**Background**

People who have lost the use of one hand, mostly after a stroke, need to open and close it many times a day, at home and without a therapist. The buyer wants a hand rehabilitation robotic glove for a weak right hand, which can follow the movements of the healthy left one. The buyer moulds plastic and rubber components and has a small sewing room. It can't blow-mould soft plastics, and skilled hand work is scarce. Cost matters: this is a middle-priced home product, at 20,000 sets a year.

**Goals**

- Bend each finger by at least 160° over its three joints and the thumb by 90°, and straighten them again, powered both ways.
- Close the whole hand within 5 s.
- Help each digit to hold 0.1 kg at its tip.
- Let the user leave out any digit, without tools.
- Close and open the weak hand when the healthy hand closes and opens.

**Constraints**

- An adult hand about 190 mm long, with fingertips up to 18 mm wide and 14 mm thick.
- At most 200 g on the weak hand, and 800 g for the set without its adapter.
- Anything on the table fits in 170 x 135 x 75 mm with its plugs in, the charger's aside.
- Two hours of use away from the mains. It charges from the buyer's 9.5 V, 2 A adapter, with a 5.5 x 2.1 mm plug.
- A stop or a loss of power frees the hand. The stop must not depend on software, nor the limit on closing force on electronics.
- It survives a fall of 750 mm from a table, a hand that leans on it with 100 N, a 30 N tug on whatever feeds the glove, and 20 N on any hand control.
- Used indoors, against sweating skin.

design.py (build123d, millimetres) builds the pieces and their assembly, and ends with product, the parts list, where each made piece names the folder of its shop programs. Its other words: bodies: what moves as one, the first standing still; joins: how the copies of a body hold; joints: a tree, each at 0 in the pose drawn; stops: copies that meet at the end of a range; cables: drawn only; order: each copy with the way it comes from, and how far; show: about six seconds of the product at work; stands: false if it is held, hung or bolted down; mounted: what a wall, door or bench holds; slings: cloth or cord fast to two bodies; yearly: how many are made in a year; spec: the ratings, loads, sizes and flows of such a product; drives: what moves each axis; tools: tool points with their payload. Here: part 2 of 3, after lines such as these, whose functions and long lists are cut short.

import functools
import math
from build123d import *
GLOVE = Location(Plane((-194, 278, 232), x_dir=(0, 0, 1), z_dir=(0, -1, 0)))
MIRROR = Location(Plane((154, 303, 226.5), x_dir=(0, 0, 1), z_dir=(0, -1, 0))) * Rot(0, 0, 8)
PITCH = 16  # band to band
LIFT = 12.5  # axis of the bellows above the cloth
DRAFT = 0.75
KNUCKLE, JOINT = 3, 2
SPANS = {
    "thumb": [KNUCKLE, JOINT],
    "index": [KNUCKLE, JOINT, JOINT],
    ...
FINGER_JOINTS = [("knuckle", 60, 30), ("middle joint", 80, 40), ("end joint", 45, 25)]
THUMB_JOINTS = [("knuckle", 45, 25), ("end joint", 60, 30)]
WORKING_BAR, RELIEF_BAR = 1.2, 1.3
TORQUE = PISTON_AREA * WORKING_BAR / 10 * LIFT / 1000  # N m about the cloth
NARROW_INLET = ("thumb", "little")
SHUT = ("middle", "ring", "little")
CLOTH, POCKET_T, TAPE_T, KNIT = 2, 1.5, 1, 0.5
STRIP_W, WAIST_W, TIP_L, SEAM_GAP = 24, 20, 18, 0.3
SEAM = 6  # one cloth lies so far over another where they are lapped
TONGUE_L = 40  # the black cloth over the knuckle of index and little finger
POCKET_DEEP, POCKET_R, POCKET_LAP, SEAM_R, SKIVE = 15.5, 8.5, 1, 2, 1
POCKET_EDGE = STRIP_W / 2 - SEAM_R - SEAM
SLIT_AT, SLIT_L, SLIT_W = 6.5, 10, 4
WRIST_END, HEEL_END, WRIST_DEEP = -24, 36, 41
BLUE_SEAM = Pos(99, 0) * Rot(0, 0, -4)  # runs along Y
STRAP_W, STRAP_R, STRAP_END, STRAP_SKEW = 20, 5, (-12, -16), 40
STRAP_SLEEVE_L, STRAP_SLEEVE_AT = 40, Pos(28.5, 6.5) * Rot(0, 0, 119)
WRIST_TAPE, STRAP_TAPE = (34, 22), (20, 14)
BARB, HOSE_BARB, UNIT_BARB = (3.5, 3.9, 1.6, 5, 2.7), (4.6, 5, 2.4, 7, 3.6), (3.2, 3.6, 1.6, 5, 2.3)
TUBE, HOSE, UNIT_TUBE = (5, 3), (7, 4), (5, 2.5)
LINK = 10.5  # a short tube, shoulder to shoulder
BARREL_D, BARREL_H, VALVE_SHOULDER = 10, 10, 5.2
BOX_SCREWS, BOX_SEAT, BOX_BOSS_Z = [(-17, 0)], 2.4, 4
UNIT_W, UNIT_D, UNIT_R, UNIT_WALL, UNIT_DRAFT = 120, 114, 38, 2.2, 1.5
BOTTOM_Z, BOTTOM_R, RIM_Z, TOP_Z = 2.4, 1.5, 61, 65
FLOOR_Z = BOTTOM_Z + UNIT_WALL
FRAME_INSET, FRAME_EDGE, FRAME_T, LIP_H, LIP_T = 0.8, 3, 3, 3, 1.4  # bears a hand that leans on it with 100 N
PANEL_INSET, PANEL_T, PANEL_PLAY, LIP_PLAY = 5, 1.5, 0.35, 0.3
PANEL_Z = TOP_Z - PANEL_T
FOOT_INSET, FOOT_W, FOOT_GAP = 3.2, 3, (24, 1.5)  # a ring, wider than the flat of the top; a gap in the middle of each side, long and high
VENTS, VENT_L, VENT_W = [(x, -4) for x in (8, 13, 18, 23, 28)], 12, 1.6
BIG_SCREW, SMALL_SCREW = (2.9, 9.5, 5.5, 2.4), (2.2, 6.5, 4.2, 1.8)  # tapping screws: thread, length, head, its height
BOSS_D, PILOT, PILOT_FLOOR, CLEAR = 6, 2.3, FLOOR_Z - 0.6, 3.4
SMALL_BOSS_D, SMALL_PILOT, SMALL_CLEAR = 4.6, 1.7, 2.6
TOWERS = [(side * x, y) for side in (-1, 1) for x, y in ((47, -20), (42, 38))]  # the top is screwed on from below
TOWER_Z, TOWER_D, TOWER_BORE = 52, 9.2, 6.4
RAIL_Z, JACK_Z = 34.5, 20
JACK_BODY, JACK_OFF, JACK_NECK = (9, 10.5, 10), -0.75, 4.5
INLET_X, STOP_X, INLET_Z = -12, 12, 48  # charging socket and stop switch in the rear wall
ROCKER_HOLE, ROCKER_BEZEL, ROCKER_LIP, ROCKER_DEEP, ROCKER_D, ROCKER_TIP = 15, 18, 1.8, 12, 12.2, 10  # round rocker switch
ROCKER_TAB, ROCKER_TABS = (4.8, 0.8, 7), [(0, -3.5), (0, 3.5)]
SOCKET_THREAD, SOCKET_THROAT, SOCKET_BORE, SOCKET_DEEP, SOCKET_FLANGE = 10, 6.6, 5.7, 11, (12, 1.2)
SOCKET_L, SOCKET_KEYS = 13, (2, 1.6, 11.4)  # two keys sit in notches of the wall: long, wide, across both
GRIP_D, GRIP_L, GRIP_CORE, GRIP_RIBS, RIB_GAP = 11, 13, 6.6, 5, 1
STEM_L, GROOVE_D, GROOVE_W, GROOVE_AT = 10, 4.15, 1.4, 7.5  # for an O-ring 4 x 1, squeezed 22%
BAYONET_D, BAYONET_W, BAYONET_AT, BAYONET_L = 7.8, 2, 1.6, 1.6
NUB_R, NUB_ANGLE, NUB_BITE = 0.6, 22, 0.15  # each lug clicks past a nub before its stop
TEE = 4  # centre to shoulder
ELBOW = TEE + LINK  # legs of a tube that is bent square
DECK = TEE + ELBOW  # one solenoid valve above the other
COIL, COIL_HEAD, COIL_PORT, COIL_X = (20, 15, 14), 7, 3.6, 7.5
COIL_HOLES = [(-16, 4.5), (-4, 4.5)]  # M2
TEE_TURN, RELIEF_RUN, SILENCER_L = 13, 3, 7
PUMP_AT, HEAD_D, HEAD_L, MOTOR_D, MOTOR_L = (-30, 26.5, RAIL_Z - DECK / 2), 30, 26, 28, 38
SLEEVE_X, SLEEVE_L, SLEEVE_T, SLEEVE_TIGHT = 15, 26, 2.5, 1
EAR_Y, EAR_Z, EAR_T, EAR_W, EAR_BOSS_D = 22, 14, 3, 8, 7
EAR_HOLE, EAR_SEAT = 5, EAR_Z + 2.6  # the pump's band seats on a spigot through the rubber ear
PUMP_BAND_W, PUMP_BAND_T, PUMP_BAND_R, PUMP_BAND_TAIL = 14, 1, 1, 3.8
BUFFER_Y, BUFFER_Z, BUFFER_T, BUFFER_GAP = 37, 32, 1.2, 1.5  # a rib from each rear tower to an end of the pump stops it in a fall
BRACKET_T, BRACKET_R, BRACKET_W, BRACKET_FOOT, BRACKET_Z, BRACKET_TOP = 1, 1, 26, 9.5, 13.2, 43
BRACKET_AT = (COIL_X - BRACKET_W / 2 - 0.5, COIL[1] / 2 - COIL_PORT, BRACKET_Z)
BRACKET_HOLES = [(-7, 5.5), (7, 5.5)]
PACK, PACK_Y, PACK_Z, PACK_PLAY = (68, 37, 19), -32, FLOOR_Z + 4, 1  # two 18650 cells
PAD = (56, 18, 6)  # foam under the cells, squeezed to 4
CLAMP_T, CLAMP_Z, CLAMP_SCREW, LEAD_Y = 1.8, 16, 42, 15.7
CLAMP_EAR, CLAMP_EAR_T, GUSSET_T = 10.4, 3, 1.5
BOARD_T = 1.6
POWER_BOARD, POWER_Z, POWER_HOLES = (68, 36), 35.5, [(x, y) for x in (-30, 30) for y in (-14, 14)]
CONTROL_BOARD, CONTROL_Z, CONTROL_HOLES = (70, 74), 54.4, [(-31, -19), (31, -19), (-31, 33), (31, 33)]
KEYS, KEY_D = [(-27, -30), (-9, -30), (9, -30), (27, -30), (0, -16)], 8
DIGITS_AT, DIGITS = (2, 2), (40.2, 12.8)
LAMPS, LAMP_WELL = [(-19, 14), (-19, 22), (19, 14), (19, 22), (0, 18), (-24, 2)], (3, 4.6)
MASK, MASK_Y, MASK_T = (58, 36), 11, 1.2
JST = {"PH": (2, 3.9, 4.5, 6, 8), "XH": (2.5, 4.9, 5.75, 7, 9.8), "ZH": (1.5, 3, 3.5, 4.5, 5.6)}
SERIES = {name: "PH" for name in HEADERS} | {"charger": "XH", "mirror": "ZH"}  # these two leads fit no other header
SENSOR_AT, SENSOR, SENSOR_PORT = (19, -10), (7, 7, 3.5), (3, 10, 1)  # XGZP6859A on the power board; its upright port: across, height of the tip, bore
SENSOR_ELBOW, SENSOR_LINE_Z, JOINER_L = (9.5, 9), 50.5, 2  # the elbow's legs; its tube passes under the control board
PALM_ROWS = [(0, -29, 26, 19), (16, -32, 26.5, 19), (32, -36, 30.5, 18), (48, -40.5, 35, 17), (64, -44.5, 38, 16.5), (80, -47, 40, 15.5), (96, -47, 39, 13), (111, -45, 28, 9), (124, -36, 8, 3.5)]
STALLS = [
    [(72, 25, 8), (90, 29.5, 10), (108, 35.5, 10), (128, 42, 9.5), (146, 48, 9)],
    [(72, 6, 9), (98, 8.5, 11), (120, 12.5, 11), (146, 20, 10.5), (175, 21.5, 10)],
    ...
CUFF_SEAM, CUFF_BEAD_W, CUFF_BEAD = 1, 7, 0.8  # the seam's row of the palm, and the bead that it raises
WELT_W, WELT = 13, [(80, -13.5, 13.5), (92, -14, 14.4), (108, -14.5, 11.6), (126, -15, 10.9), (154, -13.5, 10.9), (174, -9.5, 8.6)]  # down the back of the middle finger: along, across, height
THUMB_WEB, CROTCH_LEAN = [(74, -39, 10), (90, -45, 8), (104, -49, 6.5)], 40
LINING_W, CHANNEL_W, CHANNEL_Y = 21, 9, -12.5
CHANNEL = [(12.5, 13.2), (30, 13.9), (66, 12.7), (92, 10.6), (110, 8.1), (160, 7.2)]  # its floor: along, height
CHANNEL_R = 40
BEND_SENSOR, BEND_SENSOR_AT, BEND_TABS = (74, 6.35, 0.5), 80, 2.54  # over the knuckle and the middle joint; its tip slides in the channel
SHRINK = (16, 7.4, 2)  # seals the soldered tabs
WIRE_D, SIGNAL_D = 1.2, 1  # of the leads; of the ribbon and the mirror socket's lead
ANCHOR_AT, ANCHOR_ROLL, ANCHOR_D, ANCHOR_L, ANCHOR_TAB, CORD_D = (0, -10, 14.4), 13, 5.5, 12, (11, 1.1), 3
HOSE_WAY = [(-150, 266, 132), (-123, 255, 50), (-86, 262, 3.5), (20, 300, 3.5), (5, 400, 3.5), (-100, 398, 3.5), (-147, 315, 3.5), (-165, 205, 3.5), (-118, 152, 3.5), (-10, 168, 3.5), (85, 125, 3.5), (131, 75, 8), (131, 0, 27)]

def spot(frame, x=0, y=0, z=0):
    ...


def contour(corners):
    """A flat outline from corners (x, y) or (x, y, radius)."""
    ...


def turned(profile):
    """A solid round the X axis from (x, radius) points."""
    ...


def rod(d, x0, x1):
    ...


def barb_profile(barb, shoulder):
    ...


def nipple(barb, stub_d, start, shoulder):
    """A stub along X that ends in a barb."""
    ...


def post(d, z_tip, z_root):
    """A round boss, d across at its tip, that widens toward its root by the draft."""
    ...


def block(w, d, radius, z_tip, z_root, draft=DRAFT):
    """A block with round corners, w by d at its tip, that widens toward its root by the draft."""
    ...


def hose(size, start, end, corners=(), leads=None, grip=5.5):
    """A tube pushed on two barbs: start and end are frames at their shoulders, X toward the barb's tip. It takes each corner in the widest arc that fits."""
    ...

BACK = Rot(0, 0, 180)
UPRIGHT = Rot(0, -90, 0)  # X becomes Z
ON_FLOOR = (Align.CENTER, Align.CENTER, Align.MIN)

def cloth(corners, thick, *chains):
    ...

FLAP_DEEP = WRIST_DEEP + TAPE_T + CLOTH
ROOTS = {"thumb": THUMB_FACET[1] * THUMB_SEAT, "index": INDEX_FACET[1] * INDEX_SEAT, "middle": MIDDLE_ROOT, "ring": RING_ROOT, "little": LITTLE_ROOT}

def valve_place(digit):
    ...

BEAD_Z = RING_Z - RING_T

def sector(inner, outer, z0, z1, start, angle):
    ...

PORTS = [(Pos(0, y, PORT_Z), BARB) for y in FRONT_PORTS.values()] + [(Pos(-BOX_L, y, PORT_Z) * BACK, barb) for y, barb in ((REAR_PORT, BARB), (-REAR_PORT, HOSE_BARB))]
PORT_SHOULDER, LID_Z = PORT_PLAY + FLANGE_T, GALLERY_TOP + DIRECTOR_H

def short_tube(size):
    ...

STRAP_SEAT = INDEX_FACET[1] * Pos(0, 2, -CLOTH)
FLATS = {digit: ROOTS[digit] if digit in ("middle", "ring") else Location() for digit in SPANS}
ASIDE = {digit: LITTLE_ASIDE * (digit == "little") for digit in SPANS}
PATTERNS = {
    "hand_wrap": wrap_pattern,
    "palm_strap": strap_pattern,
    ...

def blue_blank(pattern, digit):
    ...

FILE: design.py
def make_middle_panel():
    return blue_blank("middle_panel", "middle")


def make_ring_panel():
    return blue_blank("ring_panel", "ring")


def make_little_strip():
    return blue_blank("little_strip", "little")


def make_index_tongue():
    return cloth(*PATTERNS["index_tongue"]())


def make_little_tongue():
    return cloth(*PATTERNS["little_tongue"]())


def make_wrist_tape():
    return cloth(*PATTERNS["wrist_tape"]())


def make_strap_tape():
    return cloth(*PATTERNS["strap_tape"]())


def round_finger(corners, start):
    """Half a section, mirrored, carried from x = start along the last span and round the fingertip."""
    side, nose = Plane.YZ * contour(corners), JOINT * PITCH + TIP_L - STRIP_W / 2
    with BuildPart() as part:
        extrude(Pos(start, 0, 0) * side, amount=nose - start, dir=(1, 0, 0))
        mirror(about=Plane.XZ)
        revolve(Pos(nose, 0, 0) * side, Axis((nose, 0, 0), (0, 0, -1)), 180)
    return part.part


def pocket_line(out):
    """From the bottom of a pocket to the skived edge of its allowance, out from the inside. The allowance is turned in
    under the blank, and top-stitched down its middle on a post-bed machine."""
    half, bottom, top = STRIP_W / 2 - POCKET_T + out, -CLOTH - POCKET_DEEP - out, -CLOTH - POCKET_T + out
    return [(0, bottom), (half, bottom, POCKET_R + out), (half, top, SEAM_R - POCKET_T + out), (POCKET_EDGE + SKIVE * (1 - out / POCKET_T), top)]


def pocket_slit():
    with BuildPart() as slit:
        with BuildSketch():
            with Locations((SLIT_AT, 0)):
                SlotOverall(SLIT_L, SLIT_W, rotation=90)
        extrude(amount=40, both=True)
    return slit.part


def make_finger_pocket():
    shell, slit = round_finger(pocket_line(POCKET_T) + pocket_line(0)[::-1], -POCKET_LAP), pocket_slit()
    with BuildPart() as part:
        add(shell)
        add(slit, mode=Mode.SUBTRACT)
    return part.part


# Mirror glove: back and palm, lapped and sewn together round the edge, open at cuff and fingertips


def half_oval(frame, half_w, half_h):
    """A section across the frame's X, above z = 0."""
    points = [(0, half_w * math.cos(t), half_h * math.sin(t)) for t in (k * math.pi / 12 for k in range(13))]
    speed = half_h * math.pi / 12
    return frame * Wire([Edge.make_spline(points, [(0, 0, speed), (0, 0, -speed)], parameters=list(range(13)), scale=False), Edge.make_line(points[-1], points[0])])


def stall_frames(rows):
    near = [(rows[max(k - 1, 0)], rows[min(k + 1, len(rows) - 1)]) for k in range(len(rows))]
    return [Pos(x, y) * Rot(0, 0, math.degrees(math.atan2(b[1] - a[1], b[0] - a[0]))) for (x, y, _), (a, b) in zip(rows, near)]


@functools.cache
def left_hand(wall=0, welt=False):
    """The back half of the hand, or of the room behind a wall: palm, stalls, the web of the thumb and the seams."""
    crotch = Pos(-1.3 * wall, 0, 0) * Rot(0, -CROTCH_LEAN, 0)
    frames = [Pos(x, (y0 + y1) / 2) for x, y0, y1, _ in PALM_ROWS]
    frames[-1] *= crotch
    solids = [Solid.make_loft([half_oval(frame, (y1 - y0) / 2 - wall, high - wall) for frame, (_, y0, y1, high) in zip(frames, PALM_ROWS)])]
    for rows in (*STALLS, THUMB_WEB):
        frames = stall_frames(rows)
        if rows is THUMB_WEB:
            frames[-1] *= crotch
        solids.append(Solid.make_loft([half_oval(frame, row[2] - wall, 0.9 * row[2] - wall) for frame, row in zip(frames, rows)]))
    x, y0, y1, high = PALM_ROWS[CUFF_SEAM]
    bead = [(x + side * CUFF_BEAD_W / 2, CUFF_BEAD * (1 - 2 * abs(side)) - wall) for side in (-1, 0, 1)]
    solids.append(Solid.make_loft([half_oval(Pos(at, (y0 + y1) / 2), (y1 - y0) / 2 + out, high + out) for at, out in bead]))
    if welt:
        solids.append(Solid.make_loft([half_oval(frame, WELT_W / 2 - wall, row[2] - wall) for frame, row in zip(stall_frames(WELT), WELT)]))
    with BuildPart() as hand:
        for solid in solids:
            add(solid)
    return hand.part


def make_mirror_back():
    skin, room = left_hand(welt=True), left_hand(KNIT, welt=True)
    with BuildPart() as back:
        add(skin)
        add(room, mode=Mode.SUBTRACT)
    return back.part


def make_mirror_palm():
    """Its allowance runs up the inside of the back."""
    skin, room = left_hand(KNIT), left_hand(2 * KNIT)
    with BuildPart() as palm:
        add(skin)
        add(room, mode=Mode.SUBTRACT)
        mirror(about=Plane.XY)
        split(bisect_by=Plane.XY.offset(SEAM), keep=Keep.BOTTOM)
    return palm.part


def channel_floor(x):
    (x0, z0), (x1, z1) = next(pair for pair in zip(CHANNEL, CHANNEL[1:]) if x <= pair[1][0])
    return Pos(x, CHANNEL_Y, z0 + (z1 - z0) * (x - x0) / (x1 - x0)) * Rot(0, math.degrees(math.atan2(z0 - z1, x1 - x0)), 0)


def channel(wall=0):
    """The room of the lining's channel, or its outside, up through the back of the glove."""
    (start, z0), *bends, (end, z1) = [(x, z - wall) for x, z in CHANNEL]
    side = Pos(0, CHANNEL_Y, 0) * (Plane.XZ * contour([(start - 2, 25), (start - 2, z0), *[(*bend, CHANNEL_R) for bend in bends], (end + 2, z1), (end + 2, 25)]))
    with BuildPart() as room:
        extrude(side, amount=CHANNEL_W / 2 + wall, both=True)
    return room.part


def lining_plan(past=0):
    """It ends above the palm's allowance."""
    start, end = CHANNEL[0][0], CHANNEL[-1][0]
    with BuildPart() as plan:
        with Locations(((start + end) / 2, CHANNEL_Y, SEAM + SEAM_GAP - past)):
            Box(end - start + 2 * past, LINING_W + 2 * past, 20, align=ON_FLOOR)
    return plan.part


def lining_room():
    hand, ridge = left_hand(2 * KNIT), channel(KNIT)
    with BuildPart() as room:
        add(hand)
        add(ridge, mode=Mode.SUBTRACT)
    return room.part


def make_mirror_lining():
    skin, plan, rooms = left_hand(KNIT), lining_plan(), [lining_room(), channel()]
    with BuildPart() as lining:
        add(skin)
        add(plan, mode=Mode.INTERSECT)
        for room in rooms:
            add(room, mode=Mode.SUBTRACT)
    return lining.part


SENSOR_TABS = channel_floor(BEND_SENSOR_AT) * Pos(0, 0, SHRINK[2] / 2)


def make_bend_sensor():
    long, wide, thick = BEND_SENSOR
    way = [SENSOR_TABS.position, spot(SENSOR_TABS, CHANNEL[3][0] - BEND_SENSOR_AT), *[spot(channel_floor(x), 0, 0, 0.7 * thick) for x in (CHANNEL[4][0], BEND_SENSOR_AT + long)]]
    with BuildPart() as sensor:
        with BuildLine() as path:
            FilletPolyline(*way, radius=CHANNEL_R)
        with BuildSketch(Plane(SENSOR_TABS.position, x_dir=(0, 1, 0), z_dir=SENSOR_TABS.x_axis.direction)):
            Rectangle(wide, thick)
        sweep(path=path.line)
    return sensor.part


def make_shrink_sleeve():
    """As shrunk: on the film at one end, on the two wires at the other."""
    with BuildPart() as sleeve:
        with BuildSketch(Plane.YZ):
            SlotOverall(*SHRINK[1:])
        extrude(amount=SHRINK[0] / 2, both=True)
        Box(SHRINK[0], *BEND_SENSOR[1:], align=(Align.MIN, Align.CENTER, Align.CENTER), mode=Mode.SUBTRACT)
        with BuildSketch(Plane.YZ):
            with GridLocations(BEND_TABS, 0, 2, 1):
                Circle(WIRE_D / 2)
        extrude(amount=-SHRINK[0], mode=Mode.SUBTRACT)
    return sleeve.part


def make_cord_anchor():
    """Its sleeve is cemented on the cord's jacket, and its tab is sewn inside the cuff."""
    bore = turned([(0, CORD_D / 2 - 0.06), (ANCHOR_L, CORD_D / 2 + 0.06)])
    with BuildPart() as anchor:
        with BuildSketch(Plane.YZ):
            Circle(ANCHOR_D / 2)
            Rectangle(ANCHOR_D, ANCHOR_D / 2, align=(Align.CENTER, Align.MIN))
            with Locations((0, ANCHOR_D / 2)):
                Rectangle(*ANCHOR_TAB, align=(Align.CENTER, Align.MAX))
        extrude(amount=ANCHOR_L)
        add(bore, mode=Mode.SUBTRACT)
        fillet(anchor.edges().filter_by(Axis.Z).filter_by(lambda edge: abs(edge.center().Y) > ANCHOR_D / 2 + 1), 1.5)
    return anchor.part


# Pump unit: housing, top and display

LEAN = math.tan(math.radians(UNIT_DRAFT))
CONTROL_TOP, POWER_TOP, FRAME_Z = CONTROL_Z + BOARD_T, POWER_Z + BOARD_T, PANEL_Z - FRAME_T
PACK_TOP, FRAME_PILOT_Z = PACK_Z + PACK[2], FRAME_Z + 1
EARS = [(SLEEVE_X, PUMP_AT[1] + side * EAR_Y) for side in (-1, 1)]
CLAMP_SCREWS = [(side * CLAMP_SCREW, PACK_Y) for side in (-1, 1)]
BRACKET_SCREWS = [(BRACKET_AT[0] + x, BRACKET_AT[1] + y) for x, y in BRACKET_HOLES]
# Place, diameter, top, floor of the pilot hole
FLOOR_BOSSES = [(at, BOSS_D, z, PILOT_FLOOR) for spots, z in ((CLAMP_SCREWS, CLAMP_Z), (BRACKET_SCREWS, BRACKET_Z)) for at in spots]
FLOOR_BOSSES += [(at, EAR_BOSS_D, EAR_Z, PILOT_FLOOR) for at in EARS]


def in_wall(turn, half, across, z):
    """A frame on the outside of the leaning wall, X outward."""
    return Rot(0, 0, turn) * Pos(half - (RIM_Z - z) * LEAN, across, z) * Rot(0, UNIT_DRAFT, 0)


AIR_PORT = in_wall(0, UNIT_W / 2, 0, RAIL_Z - 0.45)
JACK_PORT = in_wall(0, UNIT_W / 2, 0, JACK_Z)
INLET_PORT = in_wall(90, UNIT_D / 2, -INLET_X, INLET_Z)
STOP_PORT = in_wall(90, UNIT_D / 2, -STOP_X, INLET_Z)
# Port, hole, the way that the wall faces, and the notches for a socket's keys
WALL_HOLES = [(AIR_PORT, SOCKET_THREAD + 0.3, 0, SOCKET_KEYS), (JACK_PORT, 6.3, 0, None), (INLET_PORT, 8.3, 90, None), (STOP_PORT, ROCKER_HOLE + 0.1, 90, None)]


def outline(inset, z):
    with BuildSketch(Plane.XY.offset(z)) as sketch:
        RectangleRounded(UNIT_W - 2 * inset, UNIT_D - 2 * inset, UNIT_R - inset)
    return sketch.sketch


@functools.cache
def tub(inset=0):
    rim = outline(inset, RIM_Z)
    with BuildPart() as part:
        extrude(rim, amount=RIM_Z - BOTTOM_Z - inset, dir=(0, 0, -1), taper=UNIT_DRAFT)
        fillet(part.edges().group_by(Axis.Z)[0], BOTTOM_R)
    return part.part


def wall_pin(d, keys, reach):
    with BuildPart() as pin:
        with BuildSketch(Plane.YZ.offset(reach)):
            Circle(d / 2)
            if keys:
                Rectangle(keys[2] + 0.3, keys[1] + 0.2)
        extrude(amount=-UNIT_WALL - 0.6 - reach)
    return pin.part


def wall_pins(reach=1):
    return [Pos(port.position) * Rot(0, 0, turn) * wall_pin(d, keys, reach) for port, d, turn, keys in WALL_HOLES]


def pilot_hole(floor, mouth):
    lead = mouth + math.copysign(0.4, floor - mouth)
    return UPRIGHT * turned([(floor, PILOT / 2 - 0.07), (lead, PILOT / 2 + 0.05), (mouth, PILOT / 2 + 0.4)])


def floor_pilots():
    return [Pos(*at) * pilot_hole(floor, z) for at, _, z, floor in FLOOR_BOSSES]


def tower_wells(wider=0):
    return [Pos(*at) * post(TOWER_BORE + wider, TOWER_Z - UNIT_WALL, 0) for at in TOWERS]


def make_housing():
    skin, room, clip, holes = tub(), tub(UNIT_WALL), tub(UNIT_WALL / 2), wall_pins() + tower_wells()
    bosses = [Pos(*at) * post(d, z, BOTTOM_Z) for at, d, z, _ in FLOOR_BOSSES] + [Pos(*at) * post(TOWER_D, TOWER_Z, BOTTOM_Z) for at in TOWERS]
    # Two ribs keep the mirror socket from turning
    ribs = [Pos(UNIT_W / 2 - 4, JACK_OFF + side * (JACK_BODY[1] / 2 + 1)) * block(6, 1.1, 0.4, JACK_Z + 4, BOTTOM_Z) for side in (-1, 1)]
    buffers = [(PUMP_AT[0] - BUFFER_GAP, TOWERS[1][0]), (PUMP_AT[0] + HEAD_L + MOTOR_L + BUFFER_GAP, TOWERS[3][0])]
    ribs += [Pos((end + tower) / 2, BUFFER_Y) * block(abs(tower - end), BUFFER_T, 0.4, BUFFER_Z, BOTTOM_Z, 0.55) for end, tower in buffers]
    inner = [feature & clip for feature in bosses + ribs]
    pilots = floor_pilots()
    with BuildPart() as housing:
        add(skin)
        add(room, mode=Mode.SUBTRACT)
        add([solid for feature in inner for solid in feature.solids()])
        add(pilots + holes, mode=Mode.SUBTRACT)
        with Locations(*TOWERS):
            Cylinder(CLEAR / 2, 2 * TOWER_Z, mode=Mode.SUBTRACT)
        with BuildSketch(Plane.XY.offset(EAR_Z)):
            with Locations(*EARS):
                Circle(EAR_HOLE / 2)
                Circle(PILOT / 2 + 0.4, mode=Mode.SUBTRACT)
        extrude(amount=EAR_SEAT - EAR_Z)
        with BuildSketch():
            with Locations(*VENTS):
                SlotOverall(VENT_L, VENT_W, rotation=90)
        extrude(amount=FLOOR_Z, mode=Mode.SUBTRACT)
    return housing.part


def panel_recess():
    plan = outline(PANEL_INSET - PANEL_PLAY, PANEL_Z)
    with BuildPart() as recess:
        extrude(plan, amount=PANEL_T + 1, taper=-2)
    return recess.part


def make_top_frame():
    rim, recess = outline(FRAME_INSET, RIM_Z), panel_recess()
    lip, hollow = outline(UNIT_WALL + LIP_PLAY, RIM_Z), outline(UNIT_WALL + LIP_PLAY + LIP_T, FRAME_Z)
    pillar, pilot = post(BOSS_D, TOWER_Z, FRAME_Z + 0.5), pilot_hole(FRAME_PILOT_Z, TOWER_Z)
    boss, window = post(SMALL_BOSS_D, CONTROL_TOP, FRAME_Z + 0.5), block(MASK[0] + 0.4, MASK[1] + 0.4, 3.2, FRAME_Z - 1, TOP_Z)
    with BuildPart() as frame:
        extrude(rim, amount=TOP_Z - RIM_Z, taper=3)
        fillet(frame.edges().group_by(Axis.Z)[-1], FRAME_EDGE)
        extrude(lip, amount=LIP_H, dir=(0, 0, -1), taper=4)
        extrude(hollow, amount=FRAME_Z - RIM_Z + LIP_H, dir=(0, 0, -1), taper=-1, mode=Mode.SUBTRACT)
        with Locations(*TOWERS):
            add(pillar)
            add(pilot, mode=Mode.SUBTRACT)
        with Locations(*CONTROL_HOLES):
            add(boss)
            Cylinder(SMALL_PILOT / 2, 2 * FRAME_PILOT_Z, mode=Mode.SUBTRACT)
        add(recess, mode=Mode.SUBTRACT)
        with Locations(*KEYS):
            Cylinder(KEY_D / 2 + 0.6, 2 * TOP_Z, mode=Mode.SUBTRACT)
        with Locations((0, MASK_Y)):
            add(window, mode=Mode.SUBTRACT)
    return frame.part


def panel_corners():
    x, y = UNIT_W / 2 - PANEL_INSET, UNIT_D / 2 - PANEL_INSET
    return [(a * x, b * y, UNIT_R - PANEL_INSET) for a, b in ((-1, -1), (1, -1), (1, 1), (-1, 1))]


def make_touch_panel():
    plan = contour(panel_corners())
    with BuildPart() as panel:
        extrude(plan, amount=PANEL_T)
    return panel.part


MASK_H = PANEL_Z - CONTROL_TOP - 0.1


def make_light_mask():
    """Stands on the control board and keeps the light of each lamp to its own window."""
    skin, room = Pos(0, MASK_Y) * block(MASK[0] - 0.2, MASK[1] - 0.2, 3, MASK_H, 0), Pos(0, MASK_Y) * block(MASK[0] - 0.2 - 2 * MASK_T, MASK[1] - 0.2 - 2 * MASK_T, 1.8, MASK_H - MASK_T, 0)
    well, shaft = block(LAMP_WELL[0] + 2.2, LAMP_WELL[1] + 2.2, 1.6, 0, MASK_H - 0.5), block(*LAMP_WELL, 0.5, 0, MASK_H)
    with BuildPart() as mask:
        add(skin)
        add(room, mode=Mode.SUBTRACT)
        with Locations(*LAMPS):
            add(well)
            add(shaft, mode=Mode.SUBTRACT)
        with BuildSketch(Plane.XY.offset(MASK_H)):
            with Locations(DIGITS_AT):
                RectangleRounded(DIGITS[0] + 0.8, DIGITS[1] + 0.8, 0.5)
        extrude(amount=-MASK_T, mode=Mode.SUBTRACT)
    return mask.part


def board(size, holes):
    with BuildPart() as part:
        with BuildSketch():
            RectangleRounded(*size, 3)
            with Locations(*holes):
                Circle(SMALL_CLEAR / 2, mode=Mode.SUBTRACT)
        extrude(amount=BOARD_T)
    return part.part


def make_control_board():
    return board(CONTROL_BOARD, CONTROL_HOLES)


def make_power_board():
    return board(POWER_BOARD, POWER_HOLES)


def make_touch_spring():
    with BuildPart() as spring:
        with BuildSketch():
            Circle(KEY_D / 2)
            Circle(KEY_D / 2 - 0.4, mode=Mode.SUBTRACT)
        extrude(amount=PANEL_Z - CONTROL_TOP)
    return spring.part


def header(poles, series="PH"):
    """JST, top entry."""
    pitch, ends, deep, high, _ = JST[series]
    long = (poles - 1) * pitch
    with BuildPart() as part:
        Box(long + ends, deep, high, align=ON_FLOOR)
        with Locations((0, 0, 1.5)):
            Box(long + ends - 1, deep - 1, high, align=ON_FLOOR, mode=Mode.SUBTRACT)
        with Locations((0, -deep / 2, 2.5)):
            Box(long - 0.8, 2, high, align=ON_FLOOR, mode=Mode.SUBTRACT)
    return part.part


def lead_plug(poles, series="PH"):
    """JST, with the key that lets it in one way only."""
    pitch, ends, deep, high, top = JST[series]
    long = (poles - 1) * pitch
    with BuildPart() as part:
        with Locations((0, 0, 1.5)):
            Box(long + ends - 1, deep - 0.96, top - 1.5, align=ON_FLOOR)
        with Locations((0, 0, (high + top) / 2)):
            Box(long + ends - 0.1, deep - 0.4, (top - high) / 2, align=ON_FLOOR)
        with Locations((0, 0.5 - deep / 2, 2.7)):
            Box(long - 1.1, 1, top - 2.7, align=ON_FLOOR)
    return part.part


def make_small_header():
    return header(2)


def make_battery_header():
    return header(3)


def make_link_header():
    return header(8)


def make_charger_header():
    return header(2, SERIES["charger"])


def make_signal_header():
    return header(2, SERIES["mirror"])


def make_small_plug():
    return lead_plug(2)


def make_battery_plug():
    return lead_plug(3)


def make_link_plug():
    return lead_plug(8)


def make_charger_plug():
    return lead_plug(2, SERIES["charger"])


def make_signal_plug():
    return lead_plug(2, SERIES["mirror"])


# Pump unit: air


def make_pump():
    head = turned([(0, HEAD_D / 2 - 0.8), (0.8, HEAD_D / 2), (7, HEAD_D / 2), (7.2, HEAD_D / 2 - 0.4), (7.4, HEAD_D / 2), (14, HEAD_D / 2), (14.2, HEAD_D / 2 - 0.4), (14.4, HEAD_D / 2), (HEAD_L, HEAD_D / 2)])
    end = HEAD_L + MOTOR_L
    motor = turned([(HEAD_L, MOTOR_D / 2), (end - 1, MOTOR_D / 2), (end, MOTOR_D / 2 - 1), (end, 4), (end + 2, 4)])
    port, bore = BACK * turned(barb_profile(UNIT_BARB, 0)), rod(UNIT_BARB[2], -UNIT_BARB[3], 3)
    with BuildPart() as pump:
        add([head, motor])
        with Locations((0, 0, DECK / 2), (0, 0, -DECK / 2)):
            add(port)
            add(bore, mode=Mode.SUBTRACT)
        with Locations((end + 2, -9, 3), (end + 2, -9, -3)):
            Box(4, 0.5, 2.5)
    return pump.part


def sleeve_bore(reach=0):
    return rod(MOTOR_D - SLEEVE_TIGHT, -SLEEVE_L / 2 - reach, SLEEVE_L / 2 + reach)


def make_pump_sleeve():
    ring, bore, low = rod(MOTOR_D + 2 * SLEEVE_T, -SLEEVE_L / 2, SLEEVE_L / 2), sleeve_bore(), EAR_Z - PUMP_AT[2]
    with BuildPart() as sleeve:
        add(ring)
        with BuildSketch(Plane.XY.offset(low)):
            SlotCenterToCenter(2 * EAR_Y, EAR_W, rotation=90)
            with Locations((0, EAR_Y), (0, -EAR_Y)):
                Circle(EAR_HOLE / 2, mode=Mode.SUBTRACT)
        extrude(amount=EAR_T)
        add(bore, mode=Mode.SUBTRACT)
    return sleeve.part


PUMP_BAND_IN = MOTOR_D / 2 + SLEEVE_T


def make_pump_band():
    """A steel band over the sleeve, on the two screws of its ears."""
    inner, outer, low, tail = PUMP_BAND_IN, PUMP_BAND_IN + PUMP_BAND_T, EAR_SEAT - PUMP_AT[2], EAR_Y + PUMP_BAND_TAIL
    with BuildPart() as band:
        with BuildSketch(Plane.YZ) as section:
            with BuildLine():
                Polyline((inner, 0), (inner, low), (tail, low), (tail, low + PUMP_BAND_T), (outer, low + PUMP_BAND_T), (outer, 0))
                mirror(about=Plane.YZ)
                CenterArc((0, 0), inner, 0, 180)
                CenterArc((0, 0), outer, 0, 180)
            make_face()
            for side in (-1, 1):
                fillet(section.vertices().sort_by_distance((side * inner, low, 0))[0], PUMP_BAND_R + PUMP_BAND_T)
                fillet(section.vertices().sort_by_distance((side * outer, low + PUMP_BAND_T, 0))[0], PUMP_BAND_R)
        extrude(amount=PUMP_BAND_W / 2, both=True)
        fillet(band.edges().filter_by(Axis.Z).filter_by(lambda edge: abs(edge.center().Y) > EAR_Y), PUMP_BAND_TAIL + 1)
        with Locations((0, EAR_Y, low), (0, -EAR_Y, low)):
            Cylinder(CLEAR / 2, 4 * PUMP_BAND_T, mode=Mode.SUBTRACT)
    return band.part


COIL_TAGS = [(2.5, -5.5, z) for z in (2.5, 5)]


def make_solenoid_valve():
    """The common port at the coil's end; on the head, the port that is open at rest (+Y) and the one that the coil opens."""
    port, bore = turned(barb_profile(UNIT_BARB, 0)), rod(UNIT_BARB[2], -2, UNIT_BARB[3])
    ports = [Location(), *[Pos(-COIL[0] - COIL_HEAD, y, 0) * BACK for y in (COIL_PORT, -COIL_PORT)]]
    coil = rod(COIL[2] - 1.5, 1.5 - COIL[0], -1.5)
    with BuildPart() as valve:
        Box(*COIL, align=(Align.MAX, Align.CENTER, Align.CENTER))
        with Locations((-COIL[0] / 2, -1.5, 0)):
            Box(COIL[0] - 3, COIL[1] - 3, COIL[2], mode=Mode.SUBTRACT)
        add(coil)
        with Locations((-COIL[0], 0, 0)):
            Box(COIL_HEAD, COIL[1] - 1, COIL[2] - 2, align=(Align.MAX, Align.CENTER, Align.CENTER))
        with Locations(*COIL_TAGS):
            Box(3, 1, 0.4, align=(Align.MAX, Align.CENTER, Align.CENTER))
        with Locations(*ports):
            add(port)
            add(bore, mode=Mode.SUBTRACT)
        with BuildSketch(Plane.XZ.offset(-COIL[1] / 2)):
            with Locations(*COIL_HOLES):
                Circle(1)
        extrude(amount=4, mode=Mode.SUBTRACT)
    return valve.part


def bracket_holes():
    """(x, z) in the upright."""
    return [(COIL_X + x - BRACKET_AT[0], level + z - BRACKET_Z) for level in (RAIL_Z - DECK, RAIL_Z) for x, z in COIL_HOLES]

def make_valve_bracket():
    high = BRACKET_TOP - BRACKET_Z
    with BuildPart() as bracket:
        with BuildSketch(Plane.YZ) as section:
            Polygon((0, 0), (BRACKET_FOOT, 0), (BRACKET_FOOT, BRACKET_T), (BRACKET_T, BRACKET_T), (BRACKET_T, high), (0, high), align=None)
            fillet(section.vertices().sort_by_distance((0, 0, 0))[0], BRACKET_R + BRACKET_T)
            fillet(section.vertices().sort_by_distance((BRACKET_T, BRACKET_T, 0))[0], BRACKET_R)
        extrude(amount=BRACKET_W / 2, both=True)
        fillet(bracket.edges().filter_by(Axis.Y).group_by(Axis.Z)[-1] + bracket.edges().filter_by(Axis.Z).group_by(Axis.Y)[-1], 2)
        with Locations(*BRACKET_HOLES):
            Cylinder(CLEAR / 2, 4 * BRACKET_T, mode=Mode.SUBTRACT)
        with BuildSketch(Plane.XZ):
            with Locations(*bracket_holes()):
                Circle(SMALL_CLEAR / 2)
        extrude(amount=-BRACKET_T, mode=Mode.SUBTRACT)
    return bracket.part


def make_tee():
    arm, bore = nipple(UNIT_BARB, TUBE[0], 0, TEE), rod(UNIT_BARB[2], 0, TEE + UNIT_BARB[3])
    arms = [Location(), BACK, UPRIGHT]
    with BuildPart() as tee:
        Box(TUBE[0] + 0.4, TUBE[0] + 0.4, TUBE[0] + 0.4)
        add([turn * arm for turn in arms])
        add([turn * bore for turn in arms], mode=Mode.SUBTRACT)
        Box(UNIT_BARB[2] + 0.2, UNIT_BARB[2] + 0.2, UNIT_BARB[2] + 0.2, mode=Mode.SUBTRACT)
    return tee.part


def make_relief_valve():
    """The air runs through along X; the spring's housing stands on the side, and vents at its end."""
    run, bore = nipple(UNIT_BARB, UNIT_TUBE[0], 0, RELIEF_RUN), rod(UNIT_BARB[2], -RELIEF_RUN - UNIT_BARB[3], RELIEF_RUN + UNIT_BARB[3])
    body, vent = UPRIGHT * turned([(0, 2), (3, 2), (3, 4.2), (10, 4.2), (10, 3.6), (14, 3.6)]), UPRIGHT * rod(1.5, 11, 14)
    with BuildPart() as valve:
        add([run, BACK * run, body])
        add([bore, vent], mode=Mode.SUBTRACT)
    return valve.part


def make_silencer():
    body, bore = turned([(0, 3.8), (SILENCER_L - 1, 3.8), (SILENCER_L, 2.8)]), rod(UNIT_BARB[0], 0, UNIT_BARB[3] + 0.3)
    with BuildPart() as silencer:
        add(body)
        add(bore, mode=Mode.SUBTRACT)
    return silencer.part


def make_pressure_sensor():
    d, tip, bore = SENSOR_PORT
    with BuildPart() as sensor:
        Box(*SENSOR, align=ON_FLOOR)
        with GridLocations(0, 2.54, 1, 3):
            Box(SENSOR[0] + 3, 0.5, 0.3, align=ON_FLOOR)
        Cylinder(d / 2, tip, align=ON_FLOOR)
        chamfer(sensor.edges().group_by(Axis.Z)[-1], 0.3)
        with Locations((0, 0, SENSOR[2])):
            Cylinder(bore / 2, tip, align=ON_FLOOR, mode=Mode.SUBTRACT)
    return sensor.part


def make_sensor_elbow():
    """Moulded square, so that it puts no bend on the sensor: down to the port, and along X to the joiner."""
    down, along = SENSOR_ELBOW
    outside, bore = UNIT_TUBE[0] + 0.5, UNIT_TUBE[1]
    with BuildPart() as part:
        with BuildLine() as path:
            FilletPolyline((0, 0, -down), (0, 0, 0), (along, 0, 0), radius=3)
        with BuildSketch(Plane.XY.offset(-down)):
            Circle(outside / 2)
            Circle(bore / 2, mode=Mode.SUBTRACT)
        sweep(path=path.line)
    return part.part


def make_joiner():
    half, bore = nipple(UNIT_BARB, UNIT_TUBE[0], 0, JOINER_L / 2), rod(UNIT_BARB[2], -JOINER_L - UNIT_BARB[3], JOINER_L + UNIT_BARB[3])
    with BuildPart() as joiner:
        add([half, BACK * half])
        add(bore, mode=Mode.SUBTRACT)
    return joiner.part


def make_link_tube():
    return short_tube(UNIT_TUBE)


def elbow(first_leg, second_leg):
    """A tube that leaves a barb along X and turns square into Z."""
    with BuildPart() as tube:
        with BuildLine() as path:
            FilletPolyline((0, 0, 0), (first_leg, 0, 0), (first_leg, 0, second_leg), radius=min(first_leg, second_leg) - UNIT_BARB[3] - 0.5)
        with BuildSketch(Plane.YZ):
            Circle(UNIT_TUBE[0] / 2)
            Circle(UNIT_TUBE[1] / 2, mode=Mode.SUBTRACT)
        sweep(path=path.line)
    return tube.part


# The two valves make a bridge. The lower one's common port is the glove's line, the upper one's the room. At rest both lie on the
# pump's inlet, so the glove is open to the room both ways; a coil puts its valve over to the pump's outlet.
COILS = {"pressure valve": Pos(COIL_X, -COIL_PORT, RAIL_Z - DECK), "suction valve": Pos(COIL_X, -COIL_PORT, RAIL_Z)}
INLET_HEAD = COILS["pressure valve"] * Pos(-COIL[0] - COIL_HEAD, COIL_PORT, 0) * BACK
OUTLET_HEAD = COILS["suction valve"] * Pos(-COIL[0] - COIL_HEAD, -COIL_PORT, 0) * BACK * Rot(180, 0, 0)
INLET_TEE, OUTLET_TEE = [head * Pos(LINK + TEE, 0, 0) for head in (INLET_HEAD, OUTLET_HEAD)]
LINE_TEE = COILS["pressure valve"] * Pos(ELBOW, 0, DECK) * Rot(0, 0, TEE_TURN) * Rot(0, 90, 0)
RELIEF_ELBOW = OUTLET_TEE * Pos(TEE, 0, 0) * Rot(-90, 0, 0)
RELIEF_PLACE = RELIEF_ELBOW * Pos(ELBOW, 0, ELBOW + RELIEF_RUN) * UPRIGHT
PUMP_INLET, PUMP_OUTLET = [Pos(*PUMP_AT) * Pos(0, 0, z) * BACK for z in (-DECK / 2, DECK / 2)]
POWER_PLACE = Pos(0, PACK_Y, POWER_TOP)
SENSOR_TOP = Vector(SENSOR_AT[0], PACK_Y + SENSOR_AT[1], SENSOR_LINE_Z)
SENSOR_LINE = Location(Plane(SENSOR_TOP, x_dir=spot(LINE_TEE, RAIL_Z - SENSOR_LINE_Z) - SENSOR_TOP, z_dir=(0, 0, 1)))
JOINER_PLACE = SENSOR_LINE * Pos(SENSOR_ELBOW[1] + JOINER_L / 2, 0, 0)
SOCKET_MOUTH = AIR_PORT * Pos(SOCKET_FLANGE[1], 0, 0)


def make_elbow_tube():
    return elbow(ELBOW, ELBOW)


def make_outlet_tube():
    leg = PUMP_OUTLET.position - RELIEF_PLACE.position
    return elbow(leg.X, leg.Y - RELIEF_RUN)


def make_inlet_tube():
    return hose(UNIT_TUBE, PUMP_INLET, INLET_TEE * Pos(TEE, 0, 0), leads=(PUMP_AT[0] - RELIEF_PLACE.position.X, ELBOW))


def make_socket_tube():
    return hose(UNIT_TUBE, LINE_TEE * UPRIGHT * Pos(TEE, 0, 0), AIR_PORT * BACK * Pos(SOCKET_L, 0, 0))


def make_sensor_tube():
    return hose(UNIT_TUBE, LINE_TEE * BACK * Pos(TEE, 0, 0), JOINER_PLACE * Pos(JOINER_L / 2, 0, 0), (), (SENSOR_LINE_Z - RAIL_Z - TEE, 9), UNIT_BARB[3])


def make_air_socket():
    """Quarter-turn coupling: two keyways lead into grooves that end at a stop."""
    flange, mouth = SOCKET_FLANGE[0] / 2, SOCKET_FLANGE[1]
    body = turned([(-SOCKET_L, 4.2), (-8, 4.2), (-8, SOCKET_THREAD / 2), (0, SOCKET_THREAD / 2), (0, flange), (mouth, flange)])
    port = BACK * turned(barb_profile(UNIT_BARB, SOCKET_L))
    ring, bore = BAYONET_D / 2 + 0.15, SOCKET_BORE / 2
    front, rear = mouth - BAYONET_AT + 0.1, mouth - BAYONET_AT - BAYONET_L - 0.2
    room = turned([(-SOCKET_L - UNIT_BARB[3], UNIT_BARB[2] / 2), (mouth - SOCKET_DEEP, UNIT_BARB[2] / 2), (mouth - SOCKET_DEEP, bore), (rear - 1.4, bore), (rear - 0.2, SOCKET_THROAT / 2), (mouth, SOCKET_THROAT / 2)])
    lug = math.degrees(math.asin(BAYONET_W / SOCKET_THROAT)) + 1
    grooves = [Rot(0, 90, 0) * sector(bore, ring, rear, front, start - lug, 90 + 2 * lug) for start in (90, 270)]
    with BuildPart() as socket:
        add([body, port])
        Box(SOCKET_KEYS[0], SOCKET_KEYS[2], SOCKET_KEYS[1], align=(Align.MAX, Align.CENTER, Align.CENTER))
        add([room, *grooves], mode=Mode.SUBTRACT)
        with BuildSketch(Plane.YZ.offset(rear)):
            with PolarLocations(BAYONET_D / 2 - NUB_BITE + NUB_R, 2, NUB_ANGLE):
                Circle(NUB_R)
        extrude(amount=front - rear)
        with Locations((mouth - BAYONET_AT / 2, 0, 0)):
            Box(BAYONET_AT, BAYONET_W + 0.4, 2 * ring, mode=Mode.SUBTRACT)
    return socket.part


def hex_nut(flats, thick, bore):
    with BuildPart() as nut:
        with BuildSketch():
            RegularPolygon(flats / 2, 6, major_radius=False)
            Circle(bore / 2, mode=Mode.SUBTRACT)
        extrude(amount=thick)
    return nut.part


def make_air_socket_nut():
    return hex_nut(12, 2, SOCKET_THREAD)


def plug_bores(reach=0):
    """From either end, to meet in the grip."""
    passage = HOSE_BARB[2] / 2
    return [turned([(x + side * (reach + 0.1), passage + 0.05), (x, passage + 0.05), (GRIP_L / 2, passage - 0.1)]) for side, x in ((-1, -STEM_L), (1, GRIP_L + HOSE_BARB[3]))]


def make_hose_plug():
    stem, neck, groove, grip = SOCKET_BORE / 2 - 0.1, SOCKET_THROAT / 2 - 0.15, GROOVE_D / 2, GRIP_D / 2
    step, pitch = -BAYONET_AT - BAYONET_L, (GRIP_L + RIB_GAP) / GRIP_RIBS
    gaps = [point for x in (k * pitch for k in range(1, GRIP_RIBS)) for point in ((x - RIB_GAP, grip), (x - RIB_GAP + 0.05, GRIP_CORE / 2), (x - 0.05, GRIP_CORE / 2), (x, grip))]
    body = turned([(-STEM_L, stem - 0.5), (0.7 - STEM_L, stem), (-GROOVE_AT - GROOVE_W / 2, stem), (-GROOVE_AT - GROOVE_W / 2, groove), (GROOVE_W / 2 - GROOVE_AT, groove), (GROOVE_W / 2 - GROOVE_AT, stem), (step - 1, stem), (step, neck), (0, neck), (0.2, grip - 0.4), (0.6, grip), *gaps, (GRIP_L - 0.5, grip), (GRIP_L - 0.05, grip - 0.4), *barb_profile(HOSE_BARB, GRIP_L)])
    bores = plug_bores()
    with BuildPart() as plug:
        add(body)
        with BuildSketch(Plane.YZ.offset(-BAYONET_AT)):
            Circle(BAYONET_D / 2)
            Rectangle(BAYONET_D, BAYONET_W, mode=Mode.INTERSECT)
        extrude(amount=-BAYONET_L)
        add(bores, mode=Mode.SUBTRACT)
    return plug.part


def make_o_ring():
    with BuildPart() as ring:
        Torus(2.5, 0.5)
    return ring.part


def make_hose():
    return hose(HOSE, GLOVE * PORTS[5][0] * Pos(PORT_SHOULDER, 0, 0), SOCKET_MOUTH * Pos(GRIP_L, 0, 0), HOSE_WAY, (14, 35), 7.5)


# Pump unit: supply and sockets


def make_battery():
    with BuildPart() as pack:
        with BuildSketch(Plane.YZ):
            with Locations((0, PACK[2] / 2)):
                SlotOverall(PACK[1], PACK[2])
        extrude(amount=PACK[0] / 2, both=True)
    return pack.part


def pad_corners():
    return [(a * PAD[0] / 2, b * PAD[1] / 2, 3) for a, b in ((-1, -1), (1, -1), (1, 1), (-1, 1))]


def make_battery_pad():
    plan = contour(pad_corners())
    with BuildPart() as pad:
        extrude(plan, amount=PAD[2])
    return pad.part


def clamp_room(wall=0):
    return block(PACK[0] + PACK_PLAY + 2 * wall, PACK[1] + PACK_PLAY + wall, 0.5, PACK_TOP + wall, CLAMP_Z - 1)


def clamp_reliefs():
    """The front corners are cut away for the round corners of the housing."""
    return [Pos(side * PACK[0] / 2, -PACK[1] / 2 - 3.9) * block(16, 10, 1, CLAMP_Z, PACK_TOP + CLAMP_T, 3) for side in (-1, 1)]


def lead_notch():
    return Pos(-PACK[0] / 2, LEAD_Y) * block(3 * CLAMP_T, 3.6, 0.5, PACK_Z + PACK[2] / 2 + 3, CLAMP_Z, 4)


def make_battery_clamp():
    """A lid over the cells, with a gusseted ear on their middle line at either end; the power board stands on it."""
    top, rooms = PACK_TOP + CLAMP_T, [clamp_room(), lead_notch(), *clamp_reliefs()]
    length, tip = PACK[0] + PACK_PLAY + 2 * CLAMP_T, CLAMP_SCREW + 3
    lid, boss = block(length, PACK[1] + PACK_PLAY + 2.4, 3, top, CLAMP_Z), post(SMALL_BOSS_D, POWER_Z, top - 0.5)
    pilot = post(SMALL_PILOT - 0.08, top - 0.3, POWER_Z)
    with BuildPart() as clamp:
        with BuildSketch(Plane.XY.offset(CLAMP_Z)):
            with GridLocations(0, CLAMP_EAR - GUSSET_T - 0.4, 1, 2):
                Rectangle(2 * tip, GUSSET_T + 0.2)
        extrude(amount=top - CLAMP_Z, taper=0.55)
        with BuildSketch(Plane.XZ):
            Polygon((length / 2 - 0.5, top), (tip, CLAMP_Z + CLAMP_EAR_T - 0.5), (tip, top), align=None)
            mirror(about=Plane.YZ)
        extrude(amount=CLAMP_EAR, both=True, mode=Mode.SUBTRACT)
        add(lid)
        with BuildSketch(Plane.XY.offset(CLAMP_Z)):
            RectangleRounded(2 * tip + 3, CLAMP_EAR, 1.4)
        extrude(amount=CLAMP_EAR_T, taper=DRAFT)
        add(rooms, mode=Mode.SUBTRACT)
        with GridLocations(2 * CLAMP_SCREW, 0, 2, 1):
            Cylinder(CLEAR / 2, 2 * top, mode=Mode.SUBTRACT)
        with Locations(*POWER_HOLES):
            add(boss)
            add(pilot, mode=Mode.SUBTRACT)
    return clamp.part


def make_mirror_socket():
    """3.5 mm mono jack socket; its body seats on the wall's inside at z = 0."""
    with BuildPart() as socket:
        with Locations((0, JACK_OFF, -JACK_BODY[2] / 2)):
            Box(*JACK_BODY)
        chamfer(socket.edges().filter_by(Axis.Z), 0.5)
        Cylinder(3, JACK_NECK, align=ON_FLOOR)
        with Locations((0, 3.6, -11.75), (0, -5.4, -11.75)):
            Box(1.2, 0.3, 3.5)
        with Locations((0, 0, -9.5)):
            Cylinder(1.73, 14, align=ON_FLOOR, mode=Mode.SUBTRACT)
    return socket.part


def make_mirror_socket_nut():
    return hex_nut(8, 1.8, 6)


MIRROR_PLUG_L = 25


def make_mirror_plug():
    """3.5 mm mono jack plug, moulded on the mirror glove's cord."""
    tail = [point for x in (15, 18, 21) for point in ((x, 3.2), (x, 2.2), (x + 1.2, 2.2), (x + 1.2, 3.2))]
    return turned([(-13.9, 0.6), (-12.5, 1.5), (-10.5, 1.2), (-9.5, 1.75), (0, 1.75), (0, 4), (9, 4), (13, 3.2), *tail, (MIRROR_PLUG_L, 3)])


def make_charge_socket():
    """5.5 x 2.1 barrel socket."""
    body = UPRIGHT * turned([(-13, 3.25), (-8, 3.25), (-8, 4), (0, 4), (0, 5), (2, 5)])
    with BuildPart() as socket:
        add(body)
        with BuildSketch(Plane.XY.offset(2)):
            Circle(2.85)
            Circle(1, mode=Mode.SUBTRACT)
        extrude(amount=-9, mode=Mode.SUBTRACT)
    return socket.part


def make_charge_socket_nut():
    return hex_nut(13, 4, 8)


def make_stop_switch():
    """Round rocker switch; its bezel seats on the wall's outside at z = 0, and two sprung wings catch behind the wall."""
    radius = ROCKER_HOLE / 2 - 0.15
    with BuildPart() as switch:
        Cylinder(ROCKER_BEZEL / 2, ROCKER_LIP, align=ON_FLOOR)
        fillet(switch.edges().group_by(Axis.Z)[-1], ROCKER_LIP / 2)
        with Locations((0, 0, -ROCKER_DEEP)):
            Cylinder(radius, ROCKER_DEEP, align=ON_FLOOR)
        with BuildSketch(Plane.XZ):
            Polygon((radius - 1, 1 - ROCKER_DEEP), (radius - 0.5, 1 - ROCKER_DEEP), (radius + 0.7, -UNIT_WALL - 0.4), (radius, -UNIT_WALL), (radius - 1, -UNIT_WALL), align=None)
            mirror(about=Plane.YZ)
        extrude(amount=1.5, both=True)
        Sphere(ROCKER_D / 2 + 0.2, mode=Mode.SUBTRACT)
        with Locations(*[(x, y, -ROCKER_DEEP - ROCKER_TAB[2]) for x, y in ROCKER_TABS]):
            Box(*ROCKER_TAB, align=ON_FLOOR)
    return switch.part


def make_stop_rocker():
    """Switched off."""
    radius, dip = ROCKER_D / 2, ROCKER_LIP - 0.2
    rise = dip + ROCKER_D * math.tan(math.radians(ROCKER_TIP))
    with BuildPart() as rocker:
        Sphere(radius)
        with BuildSketch(Plane.YZ):
            Polygon((-ROCKER_D, -radius / 2), (ROCKER_D, -radius / 2), (ROCKER_D, rise), (0, dip), (-ROCKER_D, rise), align=None, rotation=ROCKER_TIP)
        extrude(amount=ROCKER_D, both=True, mode=Mode.INTERSECT)
    return rocker.part


def make_foot_ring():
    """Gaps in its underside let air to the vents."""
    outer, inner = outline(FOOT_INSET, 0), outline(FOOT_INSET + FOOT_W, 0)
    long, high = FOOT_GAP
    with BuildPart() as ring:
        extrude(outer, amount=BOTTOM_Z)
        extrude(inner, amount=BOTTOM_Z, mode=Mode.SUBTRACT)
        Box(long, UNIT_D, 2 * high, mode=Mode.SUBTRACT)
        Box(UNIT_W, long, 2 * high, mode=Mode.SUBTRACT)
    return ring.part


def pan_screw(d, length, head, high, point):
    shape = UPRIGHT * turned([(-length, d / 2 - 0.49 * point), (point - length, d / 2), (0, d / 2), (0, head / 2), (0.55 * high, head / 2), (high, head / 3)])
    with BuildPart() as screw:
        add(shape)
        with BuildSketch(Plane.XY.offset(high)):
            Rectangle(head / 2, head / 8)
            Rectangle(head / 8, head / 2)
        extrude(amount=-high / 2, mode=Mode.SUBTRACT)
    return screw.part


def make_housing_screw():
    return pan_screw(*BIG_SCREW, 0.8 * BIG_SCREW[0])


def make_board_screw():
    return pan_screw(*SMALL_SCREW, 0.8 * SMALL_SCREW[0])


def make_locked_valve_screw():
    return pan_screw(2, 4, 4, 1.6, 0.3)


# Where each copy sits, what it moves with, what holds it, and when it goes in

PLACES, BODIES, JOINS, JOINTS, DRIVES, SLINGS, STOPS, TOOLS, FLOWS = {}, {"base": []}, [], [], [], [], [], [], []


def put(piece, place, body="base"):
    PLACES.setdefault(piece, []).append(place)
    name = f"{piece}-{len(PLACES[piece])}"
    BODIES.setdefault(body, []).append(name)
    return name


def join(kind, first, *others):
    JOINS.extend([first, other, kind] for other in others)


def xyz(vector):
    return [round(value, 3) for value in vector]


def way(frame, x=0, y=0, z=0):
    return xyz((spot(frame, x, y, z) - frame.position).normalized())


def step(copies, frame=Location(), x=0, y=0, z=0, travel=20):
    return {"put": copies if isinstance(copies, list) else [copies], "from": way(frame, x, y, z), "travel": travel}


def first(copy):
    return {"put": [copy]}


def threaded(copy):
    # A soft tube is bent by hand and pushed on the barb at each end
    return {"put": [copy], "in_place": "threaded"}


def group(name, steps):
    return {"group": name, "steps": steps}


# Powered glove

BELLOWS = {KNUCKLE: "Knuckle bellows", JOINT: "Joint bellows"}
BLANKS = {"thumb": "Thumb panel", "index": "Finger strip", "middle": "Middle panel", "ring": "Ring panel", "little": "Little strip"}
TONGUES = {"index": "Index tongue", "little": "Little tongue"}
wrap = put("Hand wrap", GLOVE)
wrist_tape = put("Wrist tape", GLOVE * Pos(-3, 4, -WRIST_DEEP))
strap_tape = put("Strap tape", GLOVE * Pos(*STRAP_END, -FLAP_DEEP) * Rot(0, 0, STRAP_SKEW) * Pos(STRAP_TAPE[0] / 2 + 3, 0, 0))
strap, STRAP_SLEEVE = put("Palm strap", GLOVE * STRAP_SEAT), GLOVE * Pos(0, 0, -FLAP_DEEP) * STRAP_SLEEVE_AT
strap_sleeve = put("Strap sleeve", STRAP_SLEEVE)
join("sew", wrap, wrist_tape, strap)
join("sew", strap, strap_tape, strap_sleeve)
sewing = [first(wrap), step(wrist_tape, GLOVE, x=-1, travel=45), step(strap_tape, GLOVE, z=-1), step(strap, GLOVE * STRAP_SEAT, y=-1, travel=90), step(strap_sleeve, STRAP_SLEEVE, y=1, travel=70)]
seating, pockets, actuators, valves, RANGES = [], [], [], {}, {}

for digit, spans in SPANS.items():
    root, body = GLOVE * ROOTS[digit], "base"
    root_seat, nipple_copy = put("End seat", root), put("Inlet nipple", root * Pos(0, 0, LIFT))
    covers = [put("Inlet collar" if digit in NARROW_INLET else "End cap", root)]
    join("sew", root_seat, wrap)
    join("snap", covers[0], root_seat)

    valve = GLOVE * valve_place(digit)
    link, barrel = put("Short tube", valve * Pos(VALVE_SHOULDER, 0, 0)), put("Valve body", valve)
    plug = put("Valve plug", valve * Rot(0, 0, -90 * (digit in SHUT)), f"{digit} handle")
    ring = put("Valve ring", valve * Pos(0, 0, BEAD_Z), f"{digit} handle")
    liner = put("Valve liner", valve)
    join("press", link, nipple_copy, barrel)  # here and below, a tube is stretched over a barb
    join("press", liner, barrel)
    join("snap", ring, plug)
    valves[digit], opened = barrel, -90 * (digit in SHUT)
    JOINTS.append({"name": f"{digit} valve", "type": "hinge", "on": "base", "moves": f"{digit} handle", "at": xyz(valve.position), "axis": way(valve, z=-1), "range": [opened, opened + 90], "holds_by": [barrel, plug]})
    STOPS += [{"joint": f"{digit} valve", "at": at, "between": [plug, barrel]} for at in (opened, opened + 90)]
    FLOWS.append({"of": "air", "bar": RELIEF_BAR, "in": xyz(spot(GLOVE * PORTS[5][0], 3)), "out": xyz(spot(root, sum(spans) * PITCH, 0, LIFT)), "open": {f"{digit} valve": opened}, "shut": {f"{digit} valve": opened + 90}, "bore": 1.4})
    steps, seats, start, neck = [first(nipple_copy)], [root_seat], root, nipple_copy

    bones = [body, *[f"{digit} {bone} phalanx" for bone in (*("proximal", "middle")[:len(spans) - 1], "distal")]]
    blank, black = put(BLANKS[digit], root * FLATS[digit].inverse(), bones[-2]), wrap
    SLINGS.append([blank, bones[-3], bones[-1]])
    if digit in TONGUES:
        black = put(TONGUES[digit], root, bones[1])
        SLINGS.append([black, *bones[:2]])
        join("sew", black, wrap, root_seat)
        sewing.append(step(black, root, x=1, travel=10))
    join("sew", blank, black, *([root_seat] if digit == "thumb" else []))
    sewing.append(step(blank, root, x=1, travel=10))

    for k, (span, moves, (joint, travel, speed)) in enumerate(zip(spans, bones[1:], THUMB_JOINTS if digit == "thumb" else FINGER_JOINTS)):
        end, last, name = start * Pos(span * PITCH, 0, 0), k == len(spans) - 1, f"{digit} {joint}"
        folds = put(BELLOWS[span], start * Pos(0, 0, LIFT), body)
        join("weld", folds, neck)
        if k:
            join("clamp", covers[-1], folds)
        steps.append(step(folds, root, x=1, travel=8))
        for band in range(1, span + 1):
            place, tip = start * Pos(band * PITCH, 0, 0), last and band == span
            if digit in TONGUES:
                under = black if spot(root.inverse() * place).X < TONGUE_L else blank
            else:
                under = wrap if digit != "thumb" and spot((GLOVE * BLUE_SEAM).inverse() * place).X < 0 else blank
            rides = body if under == wrap else moves
            seats.append(put("Tip seat", place * BACK, rides) if tip else put("Seat", place, rides))
            covers.append(put("End cap", place * BACK, rides) if tip else put("Collar", place, rides))
            join("sew", seats[-1], under)
            join("snap", covers[-1], seats[-1])
            if band < span:
                join("clamp", covers[-1], folds)
        if last:
            stall, bung = put("Finger pocket", start * Pos(0, ASIDE[digit], 0), moves), put("Tip plug", end * BACK * Pos(0, 0, LIFT), moves)
            join("weld", bung, folds)
            join("sew", stall, blank, seats[-1])
            SLINGS.append([stall, body, moves])
            pockets.append(step(stall, root, z=-1, travel=6))
            steps.append(step(bung, root, x=1, travel=8))
            TOOLS.append({"on": covers[-1], "at": xyz(spot(end, 5, 0, 0)), "payload_kg": 0.1})
        RANGES[name] = travel
        JOINTS.append({"name": name, "type": "hinge", "on": body, "moves": moves, "at": xyz(spot(start, span * PITCH / 2)), "axis": way(root, y=1), "range": [0, travel], "flexes": folds})
        # One pump drives all open digits together. Closing from straight; a third is left at 40 degrees a section, and suction opens with half of it
        DRIVES.append({"joint": name, "by": [folds, covers[-1]], "rated": TORQUE, "peak": TORQUE, "speed": speed})
        start, body, neck = end, moves, folds
    steps += [step(link, valve, x=-1), step(barrel, valve, x=-1), step(liner, valve, z=1), step(plug, valve, z=1), step(ring, valve, z=-1)]
    seating.append(step(seats, root, z=1))
    actuators += [group(f"{digit} actuator", steps), step(f"@{digit} actuator", root, z=1, travel=40), step(covers, root, z=1)]

base, cover = put("Manifold base", GLOVE), put("Manifold cover", GLOVE)
distributor, lid = put("Distributor", GLOVE), put("Distributor lid", GLOVE)
box_screws = [put("Board screw", GLOVE * Pos(x, y, BOX_SEAT) * Rot(180, 0, 0)) for x, y in BOX_SCREWS]
branches = {digit: put(f"{digit.capitalize()} tube", GLOVE) for digit in SPANS}
join("weld", distributor, lid)  # ultrasonic
join("glue", base, wrap)
for digit, tube in branches.items():
    join("press", tube, valves[digit], distributor)
manifold = [
    group("distributor", [first(distributor), step(lid, GLOVE, z=1)]),
    group("manifold", [first(base), step("@distributor", GLOVE, z=1), step(cover, GLOVE, z=1), step(box_screws, GLOVE, z=-1)]),
    step("@manifold", GLOVE, z=1, travel=30),
    *map(threaded, branches.values()),
]

# Mirror glove

CORD_START = MIRROR * Pos(*ANCHOR_AT) * Rot(ANCHOR_ROLL, 0, 0)
mirror_palm, mirror_back, lining = put("Mirror palm", MIRROR), put("Mirror back", MIRROR), put("Mirror lining", MIRROR)
bend_sensor, shrink, anchor = put("Bend sensor", MIRROR), put("Shrink sleeve", MIRROR * SENSOR_TABS), put("Cord anchor", CORD_START)
join("sew", mirror_back, mirror_palm, lining, anchor)
join("glue", shrink, bend_sensor, lining)
mirror_glove = [
    group("bend sensor", [first(bend_sensor), step(shrink, MIRROR * SENSOR_TABS, x=-1)]),
    group("lining", [first(lining), step("@bend sensor", MIRROR, z=1)]),
    group("mirror glove", [first(mirror_back), *[step(copy, MIRROR, z=-1) for copy in (anchor, "@lining", mirror_palm)]]),
]

# Pump unit

OUTWARD = Rot(0, 90, 0)  # a bought part's Z along a port's X
INSIDE = Pos(-UNIT_WALL, 0, 0)
housing = put("Housing", Location())
foot_ring = put("Foot ring", Location())
join("glue", housing, foot_ring)
air_socket, air_nut = put("Air socket", AIR_PORT), put("Air socket nut", AIR_PORT * INSIDE * Rot(0, -90, 0) * Rot(0, 0, 30))
JACK_PLACE = JACK_PORT * INSIDE * OUTWARD
jack, jack_nut = put("Mirror socket", JACK_PLACE), put("Mirror socket nut", JACK_PORT * OUTWARD * Rot(0, 0, 30))
inlet, inlet_nut = put("Charge socket", INLET_PORT * OUTWARD), put("Charge socket nut", INLET_PORT * INSIDE * Rot(0, -90, 0) * Rot(0, 0, 30))

STOP_PLACE = STOP_PORT * OUTWARD * Rot(0, 0, 90)
stop_switch, stop_rocker = put("Stop switch", STOP_PLACE), put("Stop rocker", STOP_PLACE, "stop rocker")
JOINTS.append({"name": "stop switch", "type": "hinge", "on": "base", "moves": "stop rocker", "at": xyz(STOP_PLACE.position), "axis": way(STOP_PLACE, x=-1), "range": [0, 2 * ROCKER_TIP], "holds_by": [stop_switch, stop_rocker]})
join("snap", stop_switch, housing)

bracket = put("Valve bracket", Pos(*BRACKET_AT))
line_valve, room_valve = coils = [put("Solenoid valve", place) for place in COILS.values()]
coil_screws = [put("Locked valve screw", Pos(*BRACKET_AT) * Pos(x, BRACKET_T, z) * Rot(-90, 0, 0)) for x, z in bracket_holes()]
silencer, relief = put("Silencer", COILS["suction valve"]), put("Relief valve", RELIEF_PLACE)
inlet_tee, outlet_tee, line_tee = [put("Tee", place) for place in (INLET_TEE, OUTLET_TEE, LINE_TEE)]
